**Hand-over note: fine boring head for milling machines**

The customer finishes existing holes in steel housings on milling machines. They need a fine boring head with a BT40 shank, supplied with one boring bar. Plan for 2,000 a year.

**Work**
- Bores from 22 to 115 mm, 65 mm deep, to H7, with the supplied bar.
- Alloy steel, 0.4 mm a side, 0.15 mm a turn, 90 m/min, with flood coolant and fine chips.
- The operator sets the size by hand with the spindle stopped. The setting reads as diameter, gives at least two steps inside the smallest bore's 21 µm tolerance, and takes no more than 1.5 N·m. It must hold during the cut.

**Machine**
- MAS 403 BT40 spindle: 7:24 taper, 44.45 mm at the gauge line, 65.4 mm long; M16 pull stud; drawbar pull up to 12 kN.
- No more than 240 mm in front of the gauge line, and 6 kg.
- Set on centre, the tool turns inside a 100 mm circle, to clear its neighbours in the magazine. When it is wound out, they leave those pockets empty.
- The spindle stops at a fixed angle to withdraw the tip. The tip must point at a drive slot within 1 degree, also after the head has been on an adaptor.

**What they already own**
- Adaptors for other spindles, which the head must fit: 35 mm spigot, 11 mm long, with four M8 screws on a 60 mm circle.
- Bars with a 20 mm ground shank and a side flat from 5 to 29 mm above the foot. They also clamp these crosswise, for light cuts in larger bores, up to 15 N·m.
- TPGH 110304 inserts, which the supplied bar must take.

**Maker**
A precision toolholder shop. One fitter builds each head with hand tools, and nobody there scrapes slideways.

# The design

## What the cut asks of the head

The chip section is 0.4 × 0.15 = 0.06 mm². At about 3,300 N/mm² that is 200 N. I design for 250 N, to allow for a worn edge.

- The largest bore this layout reaches is 132 mm, so the torque is 250 N × 66 mm = 16.5 N·m. That also covers the 15 N·m of crosswise work.
- 90 m/min in a 22 mm bore means 1,300 rpm.
- Two steps inside 21 µm means 0.01 mm on the diameter, or 5 µm of slide travel.

## Reaching 115 mm from a small body

| Choice | Taken | Weighed | Why it loses |
|---|---|---|---|
| Range | two sockets 28 mm apart, 28 mm stroke | one socket, long stroke | a 115 mm bore needs 57.5 − 10 = 47.5 mm of travel; with a 20 mm nut and a 4 mm wall the body grows to 123 mm, against a 100 mm circle |
| Setting thread | 0.5 mm pitch, 100 lines | 1 mm pitch, 200 lines | lines only 0.43 mm apart on a 27.6 mm dial |
| Slide play | a lip of the body, bent by screws | loose taper gib | one more ground piece to match to every head |
| Rear end | shank separate from its flange | one piece | see "Screws hidden behind the gripper flange" |

The bar's tip lies 10 mm from its axis. The slide travels from 0.5 mm past centre to 28 mm out, so the central socket bores 19 to 76 mm and the outer one 75 to 132 mm. A third socket runs across the slide, 15 mm from its front.

The body is 84 mm across. At full stroke the nut's channel ends 38 mm from the axis, which leaves a wall 3.5 mm thick at its thinnest.

## A slide that moves by microns and then stays put

The slide runs in a 60 degree dovetail, 30 mm wide at its neck, so a 20 mm socket sunk into it keeps 5 mm walls. At full offset about 48 mm of dovetail is still engaged.

A 1.5 mm slit behind one flank frees a lip 2.15 mm thick at its root. Two M8 dog-point screws set the drag and a third locks. Locking bends the lip onto the slide, and the flanks wedge the slide down onto the body's face. At 4 N·m the lock should hold about 300 N along the ways. This is an estimate still to be tested.

## Taking the play out of the screw

The lead screw is M10×0.5, so one turn is 1 mm on the diameter. Its helix angle, atan(0.5 / (π × 9.7)), is 0.9 degrees, so it cannot run back.

- **End play:** a disc spring presses the screw's collar against a ring nut with about 500 N, more than the 300 N of drag I allow for the ways.
- **Thread play:** the nut is slit across, and an M4 screw spreads its threaded leaf.
- **Alignment:** the journal has 0.2 mm of play, so the screw follows its nut.

At a friction of 0.08 the dial needs 0.50 (collar) + 0.20 (spring) + 0.16 (thread) = 0.9 N·m. At 0.12 it needs about 1.3 N·m. The spread leaf's pressure on the thread comes on top.

## Screws hidden behind the gripper flange

The adaptors fix four M8 screws on a 60 mm circle, and the BT40 gripper flange is 63 mm across. In a one-piece rear end, a screw 28 mm long with its head needs a neck about 28 mm long to get in, and no wider than 46 mm to clear the 14 mm head recesses. That makes the tool some 16 mm longer on a thinner neck.

So the shank is separate and goes on last, with a neck 61 mm across and 12 mm long. That leaves the gripper flange's front at the standard's 27 mm from the gauge line; a 7.5 mm neck would put it 4.5 mm too far forward. An M16 screw, captive between flange and body, draws it on. A long 8 mm key reaches the screw through the pull-stud hole. Undoing it pushes the shank off.

- Draw force: 70 N·m / (0.16 × 16 mm) = 27 kN.
- The shoulder opens at about 27 kN × 9 mm (section modulus over area) = 240 N·m. The cut gives 250 N × 175 mm = 44 N·m.
- An 8 mm pin at 23 mm radius carries 16.5 / 0.023 = 720 N and keeps the flange in line with the slots.
- A second 8 mm pin, at 30 mm radius, keeps the body in line with the flange. The screws' 9 mm holes alone would let the tip stray ±0.95 degrees each time the head comes back from an adaptor. The pin stays in the flange, so an adaptor meets only its hole in the body.
- The pins' four holes must each lie within 0.05 mm of their line, square to the slots and the ways.
- Flange to body: four M8 at 25 N·m give about 20 kN each. With a friction of 0.1 at 30 mm radius they hold over 230 N·m.

## Pieces, materials and routes at 2,000 a year

| Piece | Material | Route | What the route asks |
|---|---|---|---|
| Shank | 20MnCr5, case hardened | forged, turned, slotted, ground | stock on taper, pilot and shoulder |
| Mounting flange | 42CrMo4 | turned, drilled, hardened, ground | pilot bore and spigot ground in line |
| Draw screw | 42CrMo4 | turned, threaded, broached | thread relief, chip room under the hexagon |
| Body | 42CrMo4 | turned, gun-drilled, milled, hardened, ground | ways and slit open at both ends, 2 mm corner reliefs, ways trued to the pin hole |
| Slide | 42CrMo4 | turned, milled, hardened, ground, honed | blunted dovetail corners |
| Lead screw | 42CrMo4, nitrided | turned, threaded, ground, lapped | a case thin enough for 0.3 mm teeth |
| Retainer | 42CrMo4, nitrided | turned, threaded, drilled, ground | skirt and thrust face ground together |
| Dial | 42CrMo4, satin chrome | turned, engraved, ground | ground press seat |
| Drive nut | bronze CuAl10 | milled, tapped | slit last |
| Boring bar | 42CrMo4, nickel plated | turned, milled, hardened, ground | relief at the pocket's corner |

Forging suits the shank because turning it from 65 mm bar would cut away more than half of 2.9 kg.

**Bought:** mounting, gib, lock, clamp, nut and backlash screws, two drive pins, disc spring, ball oiler, insert and insert screw.

## Building from the nut outwards

1. Lay the nut, with its backlash screw, in the body's channel. Add the disc spring, lead screw and retainer, and turn the backlash screw until the thread has no play, because the slide will cover it. Then press on the dial.
2. Press the oiler into the slide, run the slide over the nut, and fit the nut screw through the central socket's floor.
3. Fit the gib and lock screws, and set the drag.
4. Press both pins into the flange, drop in the draw screw, and bolt the flange to the body. The second pin sets the flange square to the ways, which brings the tip into line with the slots.
5. Draw on the shank. Fit the insert to the bar, then the bar and clamp screws.

## Check against the brief

- **Bores 22 to 115 mm:** met, 19 to 132 mm.
- **65 mm deep:** met, the tip stands 77 mm in front of the slide. At every offset the slide reaches past the tip, so it stays outside the bore.
- **H7:** to be tested. The bar bends 0.04 mm under 250 N (FL³/3EI, 17.5 mm neck), mostly along the cut and not across it. Even a quarter of it across would be 0.02 mm on the diameter, so a trial cut at the same depth has to take that out.
- **Reading and steps:** met, 0.01 mm on the diameter.
- **1.5 N·m at the dial:** to be tested, 0.9 to 1.3 N·m worked out.
- **Setting holds in the cut:** to be tested, with the lock.
- **90 m/min:** to be tested for vibration. There is no counterweight. About 1.35 kg moves with the slide, and the pull is worst in a 40 mm bore: 1.35 kg × 10 mm × (75 rad/s)² = 76 N.
- **BT40:** met on taper, groove, slots, stud seat and the gripper flange's front, 27 mm from the gauge line. Try it in the customer's changer.
- **12 kN drawbar:** met, 16 MPa in the shank beyond the stud thread, where the steel yields above 500 MPa.
- **240 mm:** met, 214 mm.
- **6 kg:** met, 5.1 kg with the bar.
- **100 mm circle on centre:** met, 88 mm over the dial.
- **Tip within 1 degree:** to be tested, also after an adaptor. The flange comes off the body for that change, and the second pin brings it back to the same line. The play of the two pins adds 0.05 / 23 + 0.05 / 30 = 0.0038 rad, or ±0.22 degrees, and the places of their four holes up to twice that, ±0.44 degrees. Of the 1 degree, 0.34 is left for the clamped flat, which adds its own share.
- **Adaptors:** met, 35 mm register 12 mm deep, M8 threads 17 mm deep.
- **Own bars, along and across:** the fit is met, with 20 H7 sockets and M12 clamp screws. Along the axis these press 20 mm above the foot, inside the flat; the cross socket is open at both ends, so the bar is slid until its flat faces a screw. Holding 15 N·m crosswise is to be tested, because the lip takes part of that twist.
- **TPGH 110304:** met, the pocket is cut for its 6.35 mm inscribed circle, 3.18 mm thickness and 11 degree relief.
- **One fitter, no scraping:** met, ground ways with screw adjustment.
- **Flood coolant and fine chips:** to be tested. Nothing seals the ways, which rely on grease and the oiler.

Other trade-offs: the lip's thin root limits how hard the gib screws may be tightened. That torque isn't set yet: the stress in the 2.15 mm root, also at the lock's 4 N·m, must be worked out before release. The pull stud must come out before the shank can.

design.py (build123d, millimetres) builds the pieces and their assembly, and ends with product, the parts list, where each made piece names the folder of its shop programs. Its other words: bodies: what moves as one, the first standing still; joins: how the copies of a body hold; joints: a tree, each at 0 in the pose drawn; after: joints that move first; holds_by: the pair that keeps a setting, or hand, or load; flexible: thin and springy; stops: copies that meet at the end of a range; couples: gears, screws, belts and cables; order: each copy with the way it comes from, and how far; show: about six seconds of the product at work; stands: false if it is held, hung or bolted down; mounted: what a wall, door or bench holds; comes_out: pulls right out; spins: how it spins; part_of: the larger machine; yearly: how many are made in a year; spec: the ratings, loads, sizes and flows of such a product.

FILE: design.py
"""Fine boring head, 84 mm, on a BT40 shank, with one boring bar."""
from math import cos, radians, sin, tan

from build123d import *


EDGE, BREAK, SCREW_EDGE = 1, 0.5, 0.6  # chamfers: large, small, and on bought screws
SLIP, PRESS = 0.02, 0.025  # play of ground seats and ways, interference
PITCH = {3: 0.5, 4: 0.7, 6: 1, 8: 1.25, 10: 0.5, 12: 1.75, 16: 2, 25: 1}
CORE = {3: 2.5, 4: 3.3, 6: 5, 8: 6.8, 10: 9.5, 12: 10.2, 16: 14, 25: 24}  # tap drills
RUN_OUT = 3  # pitches of core hole under a blind thread

# Shank: MAS 403 BT40, heights from the small end
GAUGE_D, GAUGE_Z, TAPER = 44.45, 65.4, 7 / 24
SMALL_D = GAUGE_D - TAPER * GAUGE_Z
GRIP_D, GRIP_Z0, GRIP_Z1 = 63, GAUGE_Z + 2, GAUGE_Z + 27
VEE_D, VEE_Z, VEE_W = 53, GAUGE_Z + 16.6, 10
VEE_ROOT_W = VEE_W - (GRIP_D - VEE_D) * tan(radians(30))
KEY_W, KEY_FLOOR, KEY_END, KEY_R = 16.1, 22.6, GAUGE_Z + 24, 0.5
STUD_M, STUD_DEPTH, STUD_PILOT_D, STUD_PILOT_L = 16, 32, 17, 9  # BT40 pull stud seat
NECK_D, SHOULDER_Z = 61, GAUGE_Z + 39
PILOT_D, PILOT_L = 32, 8

# The neck covers the mounting screws, so the shank goes on last. A pin drives the flange and keeps it in line
# with the drive slots; a captive screw, turned through the stud seat, draws the shank on (70 N m) or pushes it off
PIN_D, PIN_L, PIN_Y, PIN_SEAT_L, PIN_HOLE_D, PIN_HOLE_L = 8, 16, 23, 9, 8.1, 8  # ISO 2338
BODY_PIN_Y = -30  # a second pin keeps the body in line; it stays in the flange, off the adaptors
DRAW_M, DRAW_L, DRAW_HEAD_D, DRAW_HEAD_L, DRAW_RELIEF_D, DRAW_RELIEF_W = STUD_M, 32, 24, 8, 13, 6
DRAW_AF, DRAW_HEX_DEPTH, DRAW_BORE_D, DRAW_BORE_DEPTH = 8.05, 10, 8.1, 12  # takes an ISO 2936 key of 8
DRAW_HOLE_D, DRAW_SINK_D, DRAW_DEPTH = 17, 25, 26

# Mounting flange
FLANGE_D, FLANGE_H = 85, 15
SPIGOT_D, SPIGOT_L, REGISTER_DEPTH, PILOT_DEPTH = 35, 11, 12, 9
BOLT_M, BOLT_L, BOLT_CIRCLE, BOLT_HEAD_D, BOLT_KEY = 8, 20, 60, 13, 6
BOLT_HOLE_D, BOLT_SINK_D, BOLT_SINK_L, BOLT_DEPTH = 9, 14, 9, 17
BOLTS = [(p.position.X, p.position.Y) for p in PolarLocations(BOLT_CIRCLE / 2, 4, 45)]

# Body, heights from its rear face
BODY_D, BODY_H, BEVEL = 84, 54, 6
WAY_NECK, WAY_H, WAY_ANGLE, WAY_LAND = 30, 11, 60, 0.8  # dovetail; the land blunts its sharp corners
WAY_FLARE = 1 / tan(radians(WAY_ANGLE))
WAY_FLOOR = BODY_H - WAY_H
WAY_CORNER, WAY_RELIEF_D = WAY_NECK / 2 + WAY_H * WAY_FLARE, 2  # run-outs for the wheel, drilled round
GROOVE_W, GROOVE_H, GROOVE_X = 14, 0.8, 28  # chip groove in the floor; it ends short of the channel
SLIT_Y, SLIT_W, SLIT_H = -24.5, 1.5, 13  # the gib and lock screws cross this slit and bend the lip onto the slide
GIB_M, GIB_L, GIB_XS, GIB_Z = 8, 14, (-15, 0, 15), BODY_H - 5
DOG_D, DOG_L = 5.5, 4  # DIN 915 dog point
GIB_THREAD_Y = SLIT_Y - 2
FLAT_X, FLAT_Z, SCREW_Z = 39.5, 6.5, 25  # dial flat, its foot, and the lead screw's axis
INDEX_ANGLE, INDEX_R, INDEX_DEPTH = 35, 22, 0.2
STROKE = 28
OVERRUN = 0.5  # past centre, for an undersize trial cut

# Slide, heights from the face that bears on the body
SLIDE_H, SLIDE_W, TONGUE_H = 29, 70, WAY_H - 0.1
SOCKET_D, SOCKET_PITCH, CROSS_Z = 20, 28, SLIDE_H - 15
SOCKET_XS, SOCKET_DEPTH = (-SOCKET_PITCH, 0), 35
CLAMP_M, CLAMP_L, CLAMP_XS = 12, 16, (-SOCKET_PITCH, 0, SOCKET_PITCH)
CLAMP_SINK_D, CLAMP_SINK_Y = 13, -23
CROSS_SINK = 1.5
OILER_D, OILER_L, OILER_Z = 8, 9, -4  # seat of a DIN 3410 F ball oiler
OILER_DEPTH, DUCT_D, DUCT_X, DRIP_D = 11, 4, 15, 2  # ducts to both flanks, and a drip hole over the lead screw

# Dial: 100 divisions of 0.01 on the bore's diameter
DIAL_D, DIAL_FACE_D, DIAL_RIM, DIAL_H, DIAL_HOLE_D = 27.6, 13, 3, 7, 8
DIAL_RECESS_D, DIAL_RECESS_L = 28, DIAL_RIM + 0.6
DIAL_SLOPE = (DIAL_H - DIAL_RIM) / ((DIAL_D - DIAL_FACE_D) / 2)
TICKS, TICK_DEPTH = 100, 0.15
TICK_LENGTHS = (3.2, 1.8, 1.8, 1.8, 1.8, 2.5, 1.8, 1.8, 1.8, 1.8)

# Retainer, lead screw (heights from its collar's thrust face) and drive nut (from its thread)
RING_M, RING_L, RING_THREAD_L, RING_TAP_L, RING_SKIRT_D = 25, 8, 4.8, 6.4, 23.6  # a thin ring nut that seats on its skirt
RING_PINS, RING_PIN_D, RING_PIN_L, RING_PIN_CIRCLE = 4, 2.2, 3, 18.5  # for a pin socket
RING_X = FLAT_X - DIAL_RECESS_L - RING_L
LEAD_M, LEAD_L, LEAD_HOLE_D, LEAD_RELIEF_D, LEAD_RELIEF_W = 10, 69, 11, 9, 2
COLLAR_D, COLLAR_L = 18, 2.5  # a disc spring holds it against the retainer, with no end play
SPRING_D, SPRING_BORE, SPRING_T, SPRING_FREE, SPRING_FITTED = 20, 10.2, 0.8, 1.35, 1.1  # DIN 2093 B20, at 500 N
RING_POCKET_D, RING_POCKET_L = SPRING_D + 0.3, COLLAR_L + SPRING_FITTED
RING_LEAD_IN = 0.7  # centres the disc spring as the retainer is screwed in
JOURNAL_D, JOURNAL_L, FLOAT = 13, 5, 0.2  # the screw floats sideways to follow its nut
SEAT_D, SEAT_L, PULLER_GAP = 11, 5.5, 1  # the dial's press seat
LEAD_TOP = JOURNAL_L + SEAT_L - PULLER_GAP
HEX_AF, HEX_DEPTH, HEX_HOLE_D, HEX_HOLE_DEPTH = 6.05, 6, 6.1, 8  # takes an ISO 2936 key of 6
NUT_L, NUT_W, NUT_R, NUT_FOOT = 20, 19.6, 5, 8
NUT_TOP = BODY_H - TONGUE_H - SCREW_Z
NUT_SCREW_M, NUT_SCREW_L, NUT_SCREW_X, NUT_SCREW_KEY, NUT_SCREW_DEPTH = 6, 12, 2.5, 4, 9  # in the central socket's floor
NUT_SCREW_HEAD_D, NUT_SCREW_HOLE_D, NUT_SCREW_SUNK = 2.24 * NUT_SCREW_M, 6.6, 0.2  # ISO 10642
NUT_SLIT_X, NUT_SLIT_W, NUT_SLIT_Z, LEAF_DROP = -3.5, 2.5, -6, 1  # the slit frees a threaded leaf
ADJUST_M, ADJUST_L, ADJUST_Z = 4, 6, 12  # spreads the leaf until the thread has no play
CHANNEL_W, CHANNEL_R, CHANNEL_Z = 20, 4.5, SCREW_Z - NUT_FOOT - 1  # the slide covers it at every offset
CHANNEL_X0, CHANNEL_X1 = -NUT_L / 2 - STROKE, NUT_L / 2 + OVERRUN  # its ends stop the nut

# Boring bar, heights from its foot
BAR_L, BAR_SHANK_L, BAR_NECK_D = 111.5, 33, 17.5
BAR_FLAT_Y, BAR_FLAT_Z0, BAR_FLAT_Z1 = -8.5, 5, 29
GASH_Z, GASH_SKEW, GASH_RAMP = BAR_L - 9.5, 15, 30  # chip room in front of the rake face
HEEL_X, HEEL_L, HEEL_R = 6, 14, 3
TIP_X, TIP_Z = -10, BAR_L + 0.7  # bores 19 to 76 from the central socket, 75 to 132 from the outer one

# Insert: ISO 1832 TPGH 110304, set so that its tip leads
INSERT_IC, INSERT_T, INSERT_NOSE, INSERT_RELIEF, INSERT_LEAD = 6.35, 3.18, 0.4, 11, 3
INSERT_HOLE_D, INSERT_M, INSERT_SCREW_L, INSERT_HEAD_D = 3.4, 3, 6.5, 4.4
NOSE_REACH = INSERT_IC - 2 * INSERT_NOSE
INSERT_X = TIP_X + INSERT_NOSE + NOSE_REACH * cos(radians(30 + INSERT_LEAD))
INSERT_Z = TIP_Z - INSERT_NOSE - NOSE_REACH * sin(radians(30 + INSERT_LEAD))
RAKE_FACE = Plane.XZ.location * Pos(INSERT_X, INSERT_Z) * Rot(Z=-90 - INSERT_LEAD)  # x points to the idle corner
CORNER_RELIEF_D, CORNER_RELIEF_AT = 3.5, 5
POCKET_DRAW = 0.04  # the walls stand in, so that the screw draws the insert against them

BODY_Z = SHOULDER_Z + FLANGE_H
SLIDE_Z = BODY_Z + BODY_H
BAR_Z = SLIDE_Z + SLIDE_H - SOCKET_DEPTH
UP = (Align.CENTER, Align.CENTER, Align.MIN)
DOWN = (Align.CENTER, Align.CENTER, Align.MAX)


def profile(plane, *corners):
    """A sketch of straight lines."""
    with BuildSketch(plane) as sketch:
        with BuildLine():
            Polyline(*corners, close=True)
        make_face()
    return sketch.sketch


def both_sides(*corners):
    return [*corners, *[(-u, v) for u, v in reversed(corners)]]


def blind_thread(size, depth):
    Hole(size / 2, depth)
    Hole(CORE[size] / 2, depth + RUN_OUT * PITCH[size])


def seat(diameter, depth):
    """A bore with a chamfered mouth."""
    Hole(diameter / 2, depth)
    Cone(diameter / 2, diameter / 2 + BREAK, BREAK, align=DOWN, mode=Mode.SUBTRACT)


def hex_socket(across_flats, top, depth):
    with BuildSketch(Plane.XY.offset(top)) as hexagon:
        RegularPolygon(across_flats / 2, 6, major_radius=False)
    extrude(hexagon.sketch, -depth, mode=Mode.SUBTRACT)


def engraved_line(start, end):
    """A 90 degree groove whose root runs in the XZ plane."""
    vee = profile(Plane.YZ.offset(start[0]), (0, start[1]), *both_sides((0.3, start[1] + 0.3)))
    way = Vector(end[0] - start[0], 0, end[1] - start[1])
    return extrude(vee, way.length, dir=way.normalized(), mode=Mode.PRIVATE)


def tick_root(radius):
    return radius, DIAL_RIM + (DIAL_D / 2 - radius) * DIAL_SLOPE - TICK_DEPTH


def insert_form(circle, nose=0):
    """The insert's triangle with its relief, rake face on z = 0."""
    with BuildPart(mode=Mode.PRIVATE) as form:
        for depth in (0, INSERT_T):
            with BuildSketch(Plane.XY.offset(-depth)) as outline:
                RegularPolygon(circle / 2 - depth * tan(radians(INSERT_RELIEF)), 3, major_radius=False)
                if nose:
                    fillet(outline.vertices(), nose)
        loft(ruled=True)
    return form.part


def make_shank():
    grip, neck, pilot, top = GRIP_D / 2, NECK_D / 2, (PILOT_D - SLIP) / 2, SHOULDER_Z + PILOT_L
    with BuildPart() as shank:
        revolve(profile(
            Plane.XZ, (0, 0), (SMALL_D / 2 - EDGE, 0), ((SMALL_D + TAPER * EDGE) / 2, EDGE),
            (GAUGE_D / 2, GAUGE_Z), (GAUGE_D / 2, GRIP_Z0), (grip - BREAK, GRIP_Z0), (grip, GRIP_Z0 + BREAK),
            (grip, VEE_Z - VEE_W / 2), (VEE_D / 2, VEE_Z - VEE_ROOT_W / 2),
            (VEE_D / 2, VEE_Z + VEE_ROOT_W / 2), (grip, VEE_Z + VEE_W / 2),
            (grip, GRIP_Z1 - BREAK), (grip - BREAK, GRIP_Z1), (neck, GRIP_Z1),
            (neck, SHOULDER_Z - BREAK), (neck - BREAK, SHOULDER_Z),
            (pilot, SHOULDER_Z), (pilot, top - BREAK), (pilot - BREAK, top), (0, top)), Axis.Z)
        # Drive slots
        with BuildPart(mode=Mode.PRIVATE) as slot:
            with BuildSketch(Plane.YZ.offset(KEY_FLOOR)), Locations((0, GAUGE_Z)):
                SlotOverall(2 * (KEY_END - GAUGE_Z), KEY_W, rotation=90)
            extrude(amount=grip)
            fillet(slot.edges().group_by(Axis.X)[0], KEY_R)
        with PolarLocations(0, 2):
            add(slot.part, mode=Mode.SUBTRACT)
        # Pull stud seat
        with Locations(Rot(X=180)):
            seat(STUD_PILOT_D, STUD_PILOT_L)
            Hole(STUD_M / 2, STUD_DEPTH)
        # Draw screw's thread, the way for its key, and the drive pin's hole
        with Locations((0, 0, top)):
            CounterBoreHole(CORE[DRAW_M] / 2, DRAW_M / 2, DRAW_DEPTH)
        with Locations((0, PIN_Y, SHOULDER_Z)):
            seat(PIN_HOLE_D, PIN_HOLE_L)
    return shank.part


def make_draw_screw():
    head, crest, relief = DRAW_HEAD_D / 2, DRAW_M / 2, DRAW_RELIEF_D / 2
    with BuildPart() as screw:
        revolve(profile(Plane.XZ, (0, -DRAW_L), (crest, -DRAW_L), (crest, -DRAW_RELIEF_W), (relief, -DRAW_RELIEF_W),
                        (relief, 0), (head, 0), (head, DRAW_HEAD_L), (0, DRAW_HEAD_L)), Axis.Z)
        chamfer(screw.edges().filter_by(GeomType.CIRCLE).sort_by(Axis.Z)[0], EDGE)
        with Locations(Location((0, 0, -DRAW_L), (180, 0, 0))):
            Hole(DRAW_BORE_D / 2, DRAW_BORE_DEPTH)
        hex_socket(DRAW_AF, DRAW_HEX_DEPTH - DRAW_L, DRAW_HEX_DEPTH)
    return screw.part


def make_mounting_flange():
    with BuildPart() as flange:
        Cylinder(FLANGE_D / 2, FLANGE_H, align=UP)
        chamfer(flange.edges().filter_by(GeomType.CIRCLE), EDGE)
        Cylinder((SPIGOT_D - SLIP) / 2, FLANGE_H + SPIGOT_L, align=UP)
        chamfer(flange.edges().sort_by(Axis.Z)[-1], BREAK)
        with Locations((0, 0, FLANGE_H + SPIGOT_L)):
            CounterBoreHole(DRAW_HOLE_D / 2, DRAW_SINK_D / 2, DRAW_HEAD_L)
        with Locations((0, BODY_PIN_Y, FLANGE_H)):
            Hole((PIN_D - PRESS) / 2, PIN_SEAT_L)
        with Locations(Rot(X=180)):
            seat(PILOT_D, PILOT_DEPTH)
            with Locations((0, -PIN_Y)):
                Hole((PIN_D - PRESS) / 2, PIN_SEAT_L)
            with Locations(*BOLTS):
                CounterBoreHole(BOLT_HOLE_D / 2, BOLT_SINK_D / 2, BOLT_SINK_L)
    return flange.part


def make_body():
    rim, neck = BODY_D / 2, WAY_NECK / 2
    with BuildPart() as body:
        Cylinder(rim, BODY_H, align=UP)
        chamfer(body.edges().filter_by(GeomType.CIRCLE), EDGE)
        # Bevels down from the slide's flats
        for side in (1, -1):
            bevel = profile(Plane.YZ, (side * (rim - BEVEL), BODY_H), (side * (rim + 1), BODY_H),
                            (side * (rim + 1), BODY_H - BEVEL - 1))
            extrude(bevel, rim, both=True, mode=Mode.SUBTRACT)
        # Dovetail with its corner reliefs, the round-bottomed slit that frees the gib lip, and the chip groove
        way = both_sides((WAY_CORNER, WAY_FLOOR), (neck + WAY_LAND, BODY_H - WAY_LAND / WAY_FLARE), (neck + WAY_LAND, BODY_H))
        with BuildSketch(Plane.YZ):
            Polygon(*way, align=None)
            with Locations(*both_sides((WAY_CORNER, WAY_FLOOR))):
                Circle(WAY_RELIEF_D / 2)
            with Locations((SLIT_Y - SLIT_W / 2, BODY_H)):
                SlotOverall(2 * SLIT_H, SLIT_W, rotation=90)
        extrude(amount=BODY_D, both=True, mode=Mode.SUBTRACT)
        with BuildSketch(Plane.XY.offset(WAY_FLOOR)):
            SlotCenterPoint((rim, 0), (GROOVE_X, 0), GROOVE_W)
        extrude(amount=-GROOVE_H, mode=Mode.SUBTRACT)
        with Locations(Plane.XZ.offset(rim)), Locations(*[(x, GIB_Z) for x in GIB_XS]):
            Hole(GIB_M / 2, rim + GIB_THREAD_Y)
            Hole(CORE[GIB_M] / 2, rim + SLIT_Y - SLIT_W / 2)
        # Channel for the nut
        with BuildSketch(Plane.XY.offset(CHANNEL_Z)), Locations(((CHANNEL_X0 + CHANNEL_X1) / 2, 0)):
            RectangleRounded(CHANNEL_X1 - CHANNEL_X0, CHANNEL_W, CHANNEL_R)
        extrude(amount=BODY_H, mode=Mode.SUBTRACT)
        # Dial flat with its index line, and the lead screw's stepped bore
        flat = profile(Plane.XZ, (FLAT_X, FLAT_Z), (FLAT_X + FLAT_Z, 0), (FLAT_X + FLAT_Z, BODY_H), (FLAT_X, BODY_H))
        extrude(flat, rim, both=True, mode=Mode.SUBTRACT)
        index = engraved_line((0, -INDEX_DEPTH), (INDEX_R, -INDEX_DEPTH))
        with Locations(Location((FLAT_X, 0, SCREW_Z), (0, 90, -INDEX_ANGLE))):
            add(index, mode=Mode.SUBTRACT)
            Hole(DIAL_RECESS_D / 2, DIAL_RECESS_L)
            Hole(RING_M / 2, DIAL_RECESS_L + RING_TAP_L)
            Hole(CORE[RING_M] / 2, FLAT_X - RING_X)
            Hole(LEAD_HOLE_D / 2, FLAT_X)
        # Rear face: register, pin hole and mounting threads
        with Locations(Rot(X=180)):
            seat(SPIGOT_D, REGISTER_DEPTH)
            with Locations((0, -BODY_PIN_Y)):
                seat(PIN_HOLE_D, PIN_HOLE_L)
            with Locations(*BOLTS):
                blind_thread(BOLT_M, BOLT_DEPTH)
    return body.part


def make_slide():
    rim, neck = BODY_D / 2, (WAY_NECK - SLIP) / 2
    toe = neck + TONGUE_H * WAY_FLARE - WAY_LAND
    with BuildPart() as slide:
        with BuildSketch(Plane.XY.offset(-TONGUE_H)):
            Circle(rim)
            Rectangle(2 * BODY_D, SLIDE_W, mode=Mode.INTERSECT)
        extrude(amount=TONGUE_H + SLIDE_H)
        chamfer(slide.edges().filter_by(Axis.Z, reverse=True), EDGE)
        # Dovetail
        cheek = [(neck, 0), (rim, 0), (rim, -TONGUE_H), (toe, -TONGUE_H), (toe, WAY_LAND / WAY_FLARE - TONGUE_H)]
        for side in (1, -1):
            extrude(profile(Plane.YZ, *[(side * y, z) for y, z in cheek]), rim, both=True, mode=Mode.SUBTRACT)
        # Bar sockets, 20 H7: two along the axis, one across
        with Locations(*[(x, 0, SLIDE_H) for x in SOCKET_XS]):
            seat(SOCKET_D, SOCKET_DEPTH)
        with PolarLocations(rim, 2), Locations(Location((0, 0, CROSS_Z), (0, 90, 0))):
            CounterSinkHole(SOCKET_D / 2, SOCKET_D / 2 + CROSS_SINK, counter_sink_angle=90)
        with Locations(Plane.XZ.offset(rim)), Locations(*[(x, CROSS_Z) for x in CLAMP_XS]):
            CounterBoreHole(CLAMP_M / 2, CLAMP_SINK_D / 2, rim + CLAMP_SINK_Y, rim)
        # Nut screw
        with Locations((NUT_SCREW_X, 0, SLIDE_H - SOCKET_DEPTH)):
            CounterSinkHole(NUT_SCREW_HOLE_D / 2, NUT_SCREW_HEAD_D / 2 + NUT_SCREW_SUNK, counter_sink_angle=90)
        # Oiler's seat and ducts
        with Locations(Location((rim, 0, OILER_Z), (0, 90, 0))):
            CounterBoreHole(DUCT_D / 2, OILER_D / 2, OILER_DEPTH, rim - DUCT_X)
        with Locations((DUCT_X, 0, OILER_Z)):
            Cylinder(DUCT_D / 2, SLIDE_W, rotation=(90, 0, 0), mode=Mode.SUBTRACT)
            Cylinder(DRIP_D / 2, TONGUE_H, align=DOWN, mode=Mode.SUBTRACT)
    return slide.part


def make_lead_screw():
    lead, relief, collar = LEAD_M / 2, LEAD_RELIEF_D / 2, COLLAR_D / 2
    journal, dial_seat = (JOURNAL_D - FLOAT) / 2, (SEAT_D + PRESS) / 2
    with BuildPart() as screw:
        revolve(profile(
            Plane.XZ, (0, -LEAD_L), (lead, -LEAD_L), (lead, -COLLAR_L - LEAD_RELIEF_W), (relief, -COLLAR_L - LEAD_RELIEF_W),
            (relief, -COLLAR_L), (collar, -COLLAR_L), (collar, 0), (journal, 0), (journal, JOURNAL_L),
            (dial_seat, JOURNAL_L), (dial_seat, LEAD_TOP), (0, LEAD_TOP)), Axis.Z)
        rims = screw.edges().filter_by(GeomType.CIRCLE).sort_by(Axis.Z)
        chamfer([rims[0], rims[-1]], BREAK)
        with Locations((0, 0, LEAD_TOP)):
            Hole(HEX_HOLE_D / 2, HEX_HOLE_DEPTH)
        hex_socket(HEX_AF, LEAD_TOP, HEX_DEPTH)
    return screw.part


def make_retainer():
    skirt, crest, start = RING_SKIRT_D / 2, RING_M / 2, RING_L - RING_THREAD_L
    with BuildPart() as ring:
        revolve(profile(Plane.XZ, (0, 0), (skirt, 0), (skirt, start - (crest - skirt)), (crest, start), (crest, RING_L), (0, RING_L)), Axis.Z)
        with Locations(Rot(X=180)):
            CounterBoreHole(JOURNAL_D / 2, RING_POCKET_D / 2, RING_POCKET_L)
            Cone(RING_POCKET_D / 2, RING_POCKET_D / 2 + RING_LEAD_IN, RING_LEAD_IN, align=DOWN, mode=Mode.SUBTRACT)
        with Locations((0, 0, RING_L)), PolarLocations(RING_PIN_CIRCLE / 2, RING_PINS):
            Hole(RING_PIN_D / 2, RING_PIN_L)
    return ring.part


def make_dial():
    with BuildPart() as dial:
        revolve(profile(Plane.XZ, (0, 0), (DIAL_D / 2, 0), (DIAL_D / 2, DIAL_RIM),
                        (DIAL_FACE_D / 2, DIAL_H), (0, DIAL_H)), Axis.Z)
        with Locations(Rot(X=180)):
            CounterBoreHole(DIAL_HOLE_D / 2, SEAT_D / 2, SEAT_L)
        for i, length in enumerate(TICK_LENGTHS):
            tick = engraved_line(tick_root(DIAL_D / 2 - length), tick_root(DIAL_D / 2 + BREAK))
            with PolarLocations(0, TICKS // len(TICK_LENGTHS), i * 360 / TICKS):
                add(tick, mode=Mode.SUBTRACT)
    return dial.part


def make_drive_nut():
    with BuildPart() as nut:
        with BuildSketch(Plane.XY.offset(-NUT_FOOT)):
            RectangleRounded(NUT_L, NUT_W, NUT_R)
        extrude(amount=NUT_FOOT + NUT_TOP)
        # The leaf, which stands clear of the slide
        for width, z in ((NUT_SLIT_W, NUT_SLIT_Z), (NUT_L, NUT_TOP - LEAF_DROP)):
            with Locations((NUT_SLIT_X, 0, z)):
                Box(width, NUT_W, NUT_TOP - z, align=(Align.MAX, Align.CENTER, Align.MIN), mode=Mode.SUBTRACT)
        with Locations(Location((-NUT_L / 2, 0, ADJUST_Z), (0, -90, 0))):
            Hole(ADJUST_M / 2, NUT_L / 2 + NUT_SLIT_X)
        with Locations(Location((NUT_L / 2, 0, 0), (0, 90, 0))):
            seat(LEAD_M, NUT_L)
        with Locations((NUT_SCREW_X, 0, NUT_TOP)):
            blind_thread(NUT_SCREW_M, NUT_SCREW_DEPTH)
    return nut.part


def make_boring_bar():
    shank, neck = (SOCKET_D - SLIP) / 2, BAR_NECK_D / 2
    with BuildPart() as bar:
        revolve(profile(Plane.XZ, (0, 0), (shank - EDGE, 0), (shank, EDGE), (shank, BAR_SHANK_L),
                        (neck, BAR_SHANK_L + shank - neck), (neck, BAR_L), (0, BAR_L)), Axis.Z)
        with Locations((0, BAR_FLAT_Y, BAR_FLAT_Z0)):
            Box(SOCKET_D, SOCKET_D, BAR_FLAT_Z1 - BAR_FLAT_Z0, align=(Align.CENTER, Align.MAX, Align.MIN), mode=Mode.SUBTRACT)
        # Rounded heel, opposite the tip
        with BuildSketch(Plane.XZ):
            with BuildLine():
                FilletPolyline((0, BAR_L), (HEEL_X, BAR_L), (neck + BREAK, BAR_L - HEEL_L), radius=HEEL_R)
                Polyline((neck + BREAK, BAR_L - HEEL_L), (SOCKET_D, BAR_L + 1), (0, BAR_L + 1), (0, BAR_L))
            make_face()
        extrude(amount=SOCKET_D, both=True, mode=Mode.SUBTRACT)
        # Gash down to the centre line
        gash = profile(Plane.YZ, (0, SOCKET_D), (0, 0), (-shank, -shank * tan(radians(GASH_RAMP))), (-shank, SOCKET_D))
        extrude(Location((0, 0, GASH_Z), (0, -GASH_SKEW, 0)) * gash, SOCKET_D, both=True, mode=Mode.SUBTRACT)
        # Seat and two walls for an ISO 1832 TP..1103 insert
        pocket = Pos(-EDGE, 0) * insert_form(INSERT_IC + EDGE - 2 * POCKET_DRAW)
        with Locations(RAKE_FACE):
            add(pocket, mode=Mode.SUBTRACT)
            Hole(INSERT_M / 2)
            with Locations((CORNER_RELIEF_AT, 0)):
                Hole(CORNER_RELIEF_D / 2, INSERT_T)
    return bar.part


def make_insert():
    with BuildPart() as insert:
        add(insert_form(INSERT_IC, INSERT_NOSE))
        CounterSinkHole(INSERT_HOLE_D / 2, INSERT_HEAD_D / 2, counter_sink_angle=60)
    return insert.part


def make_insert_screw():
    head, shank = INSERT_HEAD_D / 2, INSERT_M / 2
    with BuildPart() as screw:
        Cone(shank, head, (head - shank) / tan(radians(30)), align=DOWN)
        Cylinder(shank, INSERT_SCREW_L, align=DOWN)
        chamfer(screw.edges().sort_by(Axis.Z)[0], SCREW_EDGE / 2)
        with BuildSketch():  # six-lobe T8 recess
            Circle(1.2)
            with PolarLocations(1.25, 6):
                Circle(0.4, mode=Mode.SUBTRACT)
        extrude(amount=-1.3, mode=Mode.SUBTRACT)
    return screw.part


def make_mounting_screw():
    with BuildPart() as screw:
        Cylinder(BOLT_M / 2, BOLT_L, align=DOWN)
        Cylinder(BOLT_HEAD_D / 2, BOLT_M, align=UP)
        rims = screw.edges().filter_by(GeomType.CIRCLE).sort_by(Axis.Z)
        chamfer([rims[0], rims[-1]], SCREW_EDGE)
        hex_socket(BOLT_KEY, BOLT_M, 0.55 * BOLT_M)
    return screw.part


def make_nut_screw():
    head, shank = NUT_SCREW_HEAD_D / 2, NUT_SCREW_M / 2
    with BuildPart() as screw:
        Cone(shank, head, head - shank, align=DOWN)
        Cylinder(shank, NUT_SCREW_L, align=DOWN)
        chamfer(screw.edges().sort_by(Axis.Z)[0], SCREW_EDGE)
        hex_socket(NUT_SCREW_KEY, 0, 0.44 * NUT_SCREW_M)
    return screw.part


def make_drive_pin():
    with BuildPart() as pin:
        Cylinder(PIN_D / 2, PIN_L, align=UP)
        chamfer(pin.edges().filter_by(GeomType.CIRCLE), PIN_D / 10)
    return pin.part


def make_disc_spring():
    """Drawn at its free height."""
    inner, outer = SPRING_BORE / 2, SPRING_D / 2
    with BuildPart() as spring:
        revolve(profile(Plane.XZ, (outer, 0), (outer, SPRING_T), (inner, SPRING_FREE), (inner, SPRING_FREE - SPRING_T)), Axis.Z)
    return spring.part


def make_oiler():
    with BuildPart() as oiler:
        Cylinder((OILER_D + PRESS) / 2, OILER_L, align=UP)
        chamfer(oiler.edges().filter_by(GeomType.CIRCLE), BREAK)
        with Locations((0, 0, OILER_L)):  # funnel and ball
            Cone(OILER_D / 5, OILER_D / 3, EDGE, align=DOWN, mode=Mode.SUBTRACT)
            Sphere(OILER_D / 4, align=DOWN)
    return oiler.part


def make_set_screw(size, length, dog=0):
    with BuildPart() as screw:
        Cylinder(size / 2, length - dog, align=DOWN)
        chamfer(screw.edges().filter_by(GeomType.CIRCLE), SCREW_EDGE)
        if dog:
            Cylinder(DOG_D / 2, length, align=DOWN)
        hex_socket(size / 2, 0, 0.39 * length)
    return screw.part


if __name__ == "__main__":
    bolt, clamp_screw, gib_screw = make_mounting_screw(), make_set_screw(CLAMP_M, CLAMP_L), make_set_screw(GIB_M, GIB_L, DOG_L)
    ring_seat = Location((RING_X, 0, BODY_Z + SCREW_Z), (0, 90, -INDEX_ANGLE))
    drive_pin = make_drive_pin()
    pin_places = [Location((0, PIN_Y, SHOULDER_Z + PIN_SEAT_L - PIN_L)), Location((0, BODY_PIN_Y, BODY_Z - PIN_SEAT_L))]
    gib_places = [Location((x, SLIT_Y - GIB_L, BODY_Z + GIB_Z), (90, 0, 0)) for x in GIB_XS]
    clamp_places = [Location((x, (-SOCKET_D / 2 if x else BAR_FLAT_Y) - CLAMP_L, SLIDE_Z + CROSS_Z), (90, 0, 0)) for x in CLAMP_XS]
    adjust_place = Location((NUT_SLIT_X - ADJUST_L, 0, BODY_Z + SCREW_Z + ADJUST_Z), (0, -90, 0))
    assembly = Compound(children=[
        Location() * make_shank(),  # Shank-1
        Location((0, 0, SHOULDER_Z)) * make_mounting_flange(),  # Mounting flange-1
        *[place * drive_pin for place in pin_places],  # Drive pin
        Location((0, 0, BODY_Z + SPIGOT_L - DRAW_HEAD_L)) * make_draw_screw(),  # Draw screw-1
        *[Location((x, y, SHOULDER_Z + BOLT_SINK_L), (180, 0, 0)) * bolt for x, y in BOLTS],  # Mounting screw
        Location((0, 0, BODY_Z)) * make_body(),  # Body-1
        *[place * gib_screw for place in gib_places[::2]],  # Gib screw
        gib_places[1] * gib_screw,  # Lock screw-1
        ring_seat * make_retainer(),  # Retainer-1
        ring_seat * make_disc_spring(),  # Disc spring-1
        ring_seat * Pos(Z=RING_POCKET_L) * make_lead_screw(),  # Lead screw-1
        ring_seat * Pos(Z=RING_POCKET_L + JOURNAL_L) * make_dial(),  # Dial-1
        Location((0, 0, SLIDE_Z)) * make_slide(),  # Slide-1
        Location((BODY_D / 2 - OILER_DEPTH, 0, SLIDE_Z + OILER_Z), (0, 90, 0)) * make_oiler(),  # Oiler-1
        Location((0, 0, BODY_Z + SCREW_Z)) * make_drive_nut(),  # Drive nut-1
        adjust_place * make_set_screw(ADJUST_M, ADJUST_L),  # Backlash screw-1
        Location((NUT_SCREW_X, 0, BAR_Z - NUT_SCREW_SUNK)) * make_nut_screw(),  # Nut screw-1
        *[place * clamp_screw for place in clamp_places],  # Clamp screw
        Location((0, 0, BAR_Z)) * make_boring_bar(),  # Boring bar-1
        Location((0, 0, BAR_Z)) * RAKE_FACE * make_insert(),  # Insert-1
        Location((0, 0, BAR_Z)) * RAKE_FACE * make_insert_screw(),  # Insert screw-1
    ])

ALLOY = "alloy steel 42CrMo4"
BRIGHT = "polished steel"
DARK = "blackened steel"
DIAL_BACK, DIAL_RANGE = (travel / PITCH[LEAD_M] * 360 for travel in (OVERRUN, STROKE))
UNLOCK, LOCK_OUT = 90, GIB_L / PITCH[GIB_M] * 360  # degrees of the lock screw: backed off, and right out
UNCLAMP, CLAMP_OUT = 540, round(CLAMP_L / PITCH[CLAMP_M]) * 360  # the same for the clamp screw
CUT_FORCE, DRAG = 250, 300  # newtons at the tip, and in the ways


def thread(male, size, start, end):
    return [{"male": male, "d": size, "pitch": PITCH[size], "from": start, "to": end}]


def put(way, travel, *copies):
    return {"put": list(copies), "from": way, "travel": travel}


DOG_SCREW = {"bought": f"dog point socket set screw DIN 915 M{GIB_M}x{GIB_L} with locking patch", "material": "steel", "grams": 4,
             "finish": "blackened steel", "threads": thread(True, GIB_M, [0, 0, 0], [0, 0, DOG_L - GIB_L])}

product = {
    "name": "Fine boring head with BT40 shank",
    "yearly": 2000,
    "part_of": "milling machine", "stands": False, "mounted": ["Shank-1"],
    "pieces": {
        "Shank": {"folder": "shank", "material": "case-hardening steel 20MnCr5", "finish": BRIGHT,
                  "threads": thread(False, DRAW_M, [0, 0, SHOULDER_Z + PILOT_L], [0, 0, SHOULDER_Z + PILOT_L - DRAW_DEPTH])
                  + thread(False, STUD_M, [0, 0, STUD_PILOT_L], [0, 0, STUD_DEPTH])},
        "Mounting flange": {"folder": "mounting_flange", "material": ALLOY, "finish": BRIGHT},
        "Draw screw": {"folder": "draw_screw", "material": ALLOY, "finish": "blackened steel",
                       "threads": thread(True, DRAW_M, [0, 0, -DRAW_RELIEF_W], [0, 0, -DRAW_L])},
        "Body": {"folder": "body", "material": ALLOY, "finish": "blackened steel",
                 "threads": thread(False, RING_M, [RING_X + RING_L, 0, SCREW_Z], [RING_X + RING_L - RING_TAP_L, 0, SCREW_Z])},
        "Slide": {"folder": "slide", "material": ALLOY, "finish": "steel"},
        "Lead screw": {"folder": "lead_screw", "material": ALLOY, "finish": "blackened steel",
                       "threads": thread(True, LEAD_M, [0, 0, -COLLAR_L - LEAD_RELIEF_W], [0, 0, -LEAD_L])},
        "Retainer": {"folder": "retainer", "material": ALLOY, "finish": "steel",
                     "threads": thread(True, RING_M, [0, 0, RING_L - RING_THREAD_L], [0, 0, RING_L])},
        "Dial": {"folder": "dial", "material": ALLOY, "finish": "satin chrome"},
        "Drive nut": {"folder": "drive_nut", "material": "bronze CuAl10", "finish": "bronze",
                      "threads": thread(False, LEAD_M, [-NUT_L / 2, 0, 0], [NUT_L / 2, 0, 0])},
        "Boring bar": {"folder": "boring_bar", "material": ALLOY, "finish": "nickel"},
        "Mounting screw": {"bought": f"ISO4762 M{BOLT_M}x{BOLT_L}", "finish": "blackened steel"},
        "Drive pin": {"bought": f"ISO2338 {PIN_D}x{PIN_L}"},
        "Clamp screw": {"bought": f"ISO4026 M{CLAMP_M}x{CLAMP_L} with locking patch", "finish": "blackened steel"},
        "Backlash screw": {"bought": f"ISO4026 M{ADJUST_M}x{ADJUST_L} with locking patch", "finish": "blackened steel"},
        "Nut screw": {"bought": f"ISO10642 M{NUT_SCREW_M}x{NUT_SCREW_L}", "finish": "blackened steel"},
        "Disc spring": {"bought": f"disc spring DIN 2093 B{SPRING_D}, {SPRING_D} x {SPRING_BORE} x {SPRING_T}",
                        "material": "spring steel", "finish": "blackened steel", "grams": 1.5, "flexible": True},
        "Oiler": {"bought": f"drive-in ball oiler DIN 3410 F{OILER_D}", "material": "steel", "finish": "blackened steel", "grams": 2},
        "Gib screw": DOG_SCREW,
        "Lock screw": DOG_SCREW,
        "Insert": {"bought": "carbide insert TPGH 110304 L", "material": "tungsten carbide", "finish": DARK, "grams": 2},
        "Insert screw": {"bought": f"insert screw M{INSERT_M}x{INSERT_SCREW_L} T8", "material": "steel", "finish": "steel", "grams": 0.4,
                         "threads": thread(True, INSERT_M, [0, 0, -2], [0, 0, -INSERT_SCREW_L])},
    },
    "bodies": {  # the draw, gib, backlash and idle clamp screws also turn, but only in setting up
        "head": ["Shank-1", "Mounting flange-1", "Body-1"],
        "dial": ["Lead screw-1", "Dial-1"],
        "lock": ["Lock screw-1"],
        "slide": ["Slide-1", "Drive nut-1", "Nut screw-1", "Backlash screw-1", "Oiler-1", "Clamp screw-1", "Clamp screw-3"],
        "clamp": ["Clamp screw-2"],
        "bar": ["Boring bar-1", "Insert-1", "Insert screw-1"],
    },
    "joins": [["Dial-1", "Lead screw-1", "press"], ["Drive pin-1", "Mounting flange-1", "press"],
              ["Drive pin-2", "Mounting flange-1", "press"], ["Oiler-1", "Slide-1", "press"]],
    "joints": [
        {"name": "lock", "type": "screw", "on": "head", "moves": "lock", "at": [0, SLIT_Y - GIB_L / 2, BODY_Z + GIB_Z],
         "axis": [0, -1, 0], "pitch": PITCH[GIB_M], "range": [0, LOCK_OUT], "comes_out": True},
        {"name": "dial", "type": "hinge", "on": "head", "moves": "dial", "at": [RING_X + RING_L / 2, 0, BODY_Z + SCREW_Z],
         "axis": [1, 0, 0], "range": [-DIAL_BACK, DIAL_RANGE], "after": {"lock": UNLOCK}},
        # Gib and lock screws bend the body's lip a few hundredths onto the slide; it is drawn unbent
        {"name": "offset", "type": "slide", "on": "head", "moves": "slide", "at": [0, 0, SLIDE_Z],
         "axis": [-1, 0, 0], "range": [-OVERRUN, STROKE], "holds_by": ["Body-1", "Slide-1"]},
        {"name": "clamp", "type": "screw", "on": "slide", "moves": "clamp", "at": [0, CLAMP_SINK_Y, SLIDE_Z + CROSS_Z],
         "axis": [0, -1, 0], "pitch": PITCH[CLAMP_M], "range": [0, CLAMP_OUT], "comes_out": True,
         "holds_by": ["Clamp screw-2", "Boring bar-1"]},
        {"name": "bar", "type": "slide", "on": "slide", "moves": "bar", "at": [0, 0, SLIDE_Z + CROSS_Z], "axis": [0, 0, 1],
         "range": [0, SOCKET_DEPTH], "after": {"clamp": UNCLAMP}, "comes_out": True,
         "holds_by": "hand"},  # only while it is changed, with its clamp screw backed off
    ],
    "couples": [{"follows": "offset", "drive": "dial", "ratio": PITCH[LEAD_M] / 360, "between": ["Drive nut-1", "Lead screw-1"]}],
    "stops": [
        {"joint": "offset", "at": -OVERRUN, "between": ["Drive nut-1", "Body-1"]},
        {"joint": "offset", "at": STROKE, "between": ["Drive nut-1", "Body-1"]},
        {"joint": "lock", "at": 0, "between": ["Lock screw-1", "Body-1"]},
        {"joint": "clamp", "at": 0, "between": ["Clamp screw-2", "Boring bar-1"]},
        {"joint": "bar", "at": 0, "between": ["Boring bar-1", "Slide-1"]},
    ],
    "spins": {"axis": [0, 0, 1], "at": [0, 0, 0]},  # the machine's spindle turns it by the drive slots
    "order": [  # threaded pieces are wound in along these ways, and dial, pins and oiler are pressed
        {"put": ["Body-1"]},
        {"group": "nut", "steps": [{"put": ["Drive nut-1"]}, put([-1, 0, 0], 10, "Backlash screw-1")]},
        put([0, 0, 1], 45, "@nut"),
        put([1, 0, 0], 20, "Disc spring-1"),
        put([1, 0, 0], 85, "Lead screw-1"),
        put([1, 0, 0], 20, "Retainer-1"),
        put([1, 0, 0], 15, "Dial-1"),
        {"group": "carriage", "steps": [{"put": ["Slide-1"]}, put([1, 0, 0], 15, "Oiler-1")]},
        put([-1, 0, 0], 90, "@carriage"),
        put([0, 0, 1], 50, "Nut screw-1"),
        put([0, -1, 0], 25, "Gib screw-1", "Gib screw-2", "Lock screw-1"),
        {"group": "flange", "steps": [{"put": ["Mounting flange-1"]}, put([0, 0, -1], 15, "Drive pin-1"),
                                      put([0, 0, 1], 15, "Drive pin-2"), put([0, 0, 1], 45, "Draw screw-1")]},
        put([0, 0, -1], 20, "@flange"),
        put([0, 0, -1], 35, *[f"Mounting screw-{n + 1}" for n in range(len(BOLTS))]),
        put([0, 0, -1], 30, "Shank-1"),
        {"group": "tool", "steps": [{"put": ["Boring bar-1"]}, put([0, -1, 0], 15, "Insert-1"), put([0, -1, 0], 20, "Insert screw-1")]},
        put([0, 0, 1], 45, "@tool"),
        put([0, -1, 0], 35, "Clamp screw-1", "Clamp screw-2", "Clamp screw-3"),
    ],
    "show": [
        {"move": {"lock": UNLOCK}, "seconds": 0.6},
        {"move": {"dial": 0.75 * DIAL_RANGE}, "seconds": 2.8},
        {"move": {"lock": 0}, "seconds": 0.6},
        {"move": {"spin": 720}, "seconds": 2.5, "steady": True},
    ],
    "spec": {
        "size": [86, 85, 279], "grams": 5100,  # with the bar
        "mates": [["Shank-1", "BT40 holder"], ["Shank-1", "BT40 stud seat"], ["Slide-1", "bar socket 20 H7"]],
        "work": [{"drive": "dial", "by": "hand", "out": "offset", "travel": STROKE, "newtons": DRAG}],
        "loads": [{"on": "Insert-1", "newtons": CUT_FORCE, "way": [0, 1, 0], "at": [TIP_X, 0, BAR_Z + TIP_Z]}],
    },
}
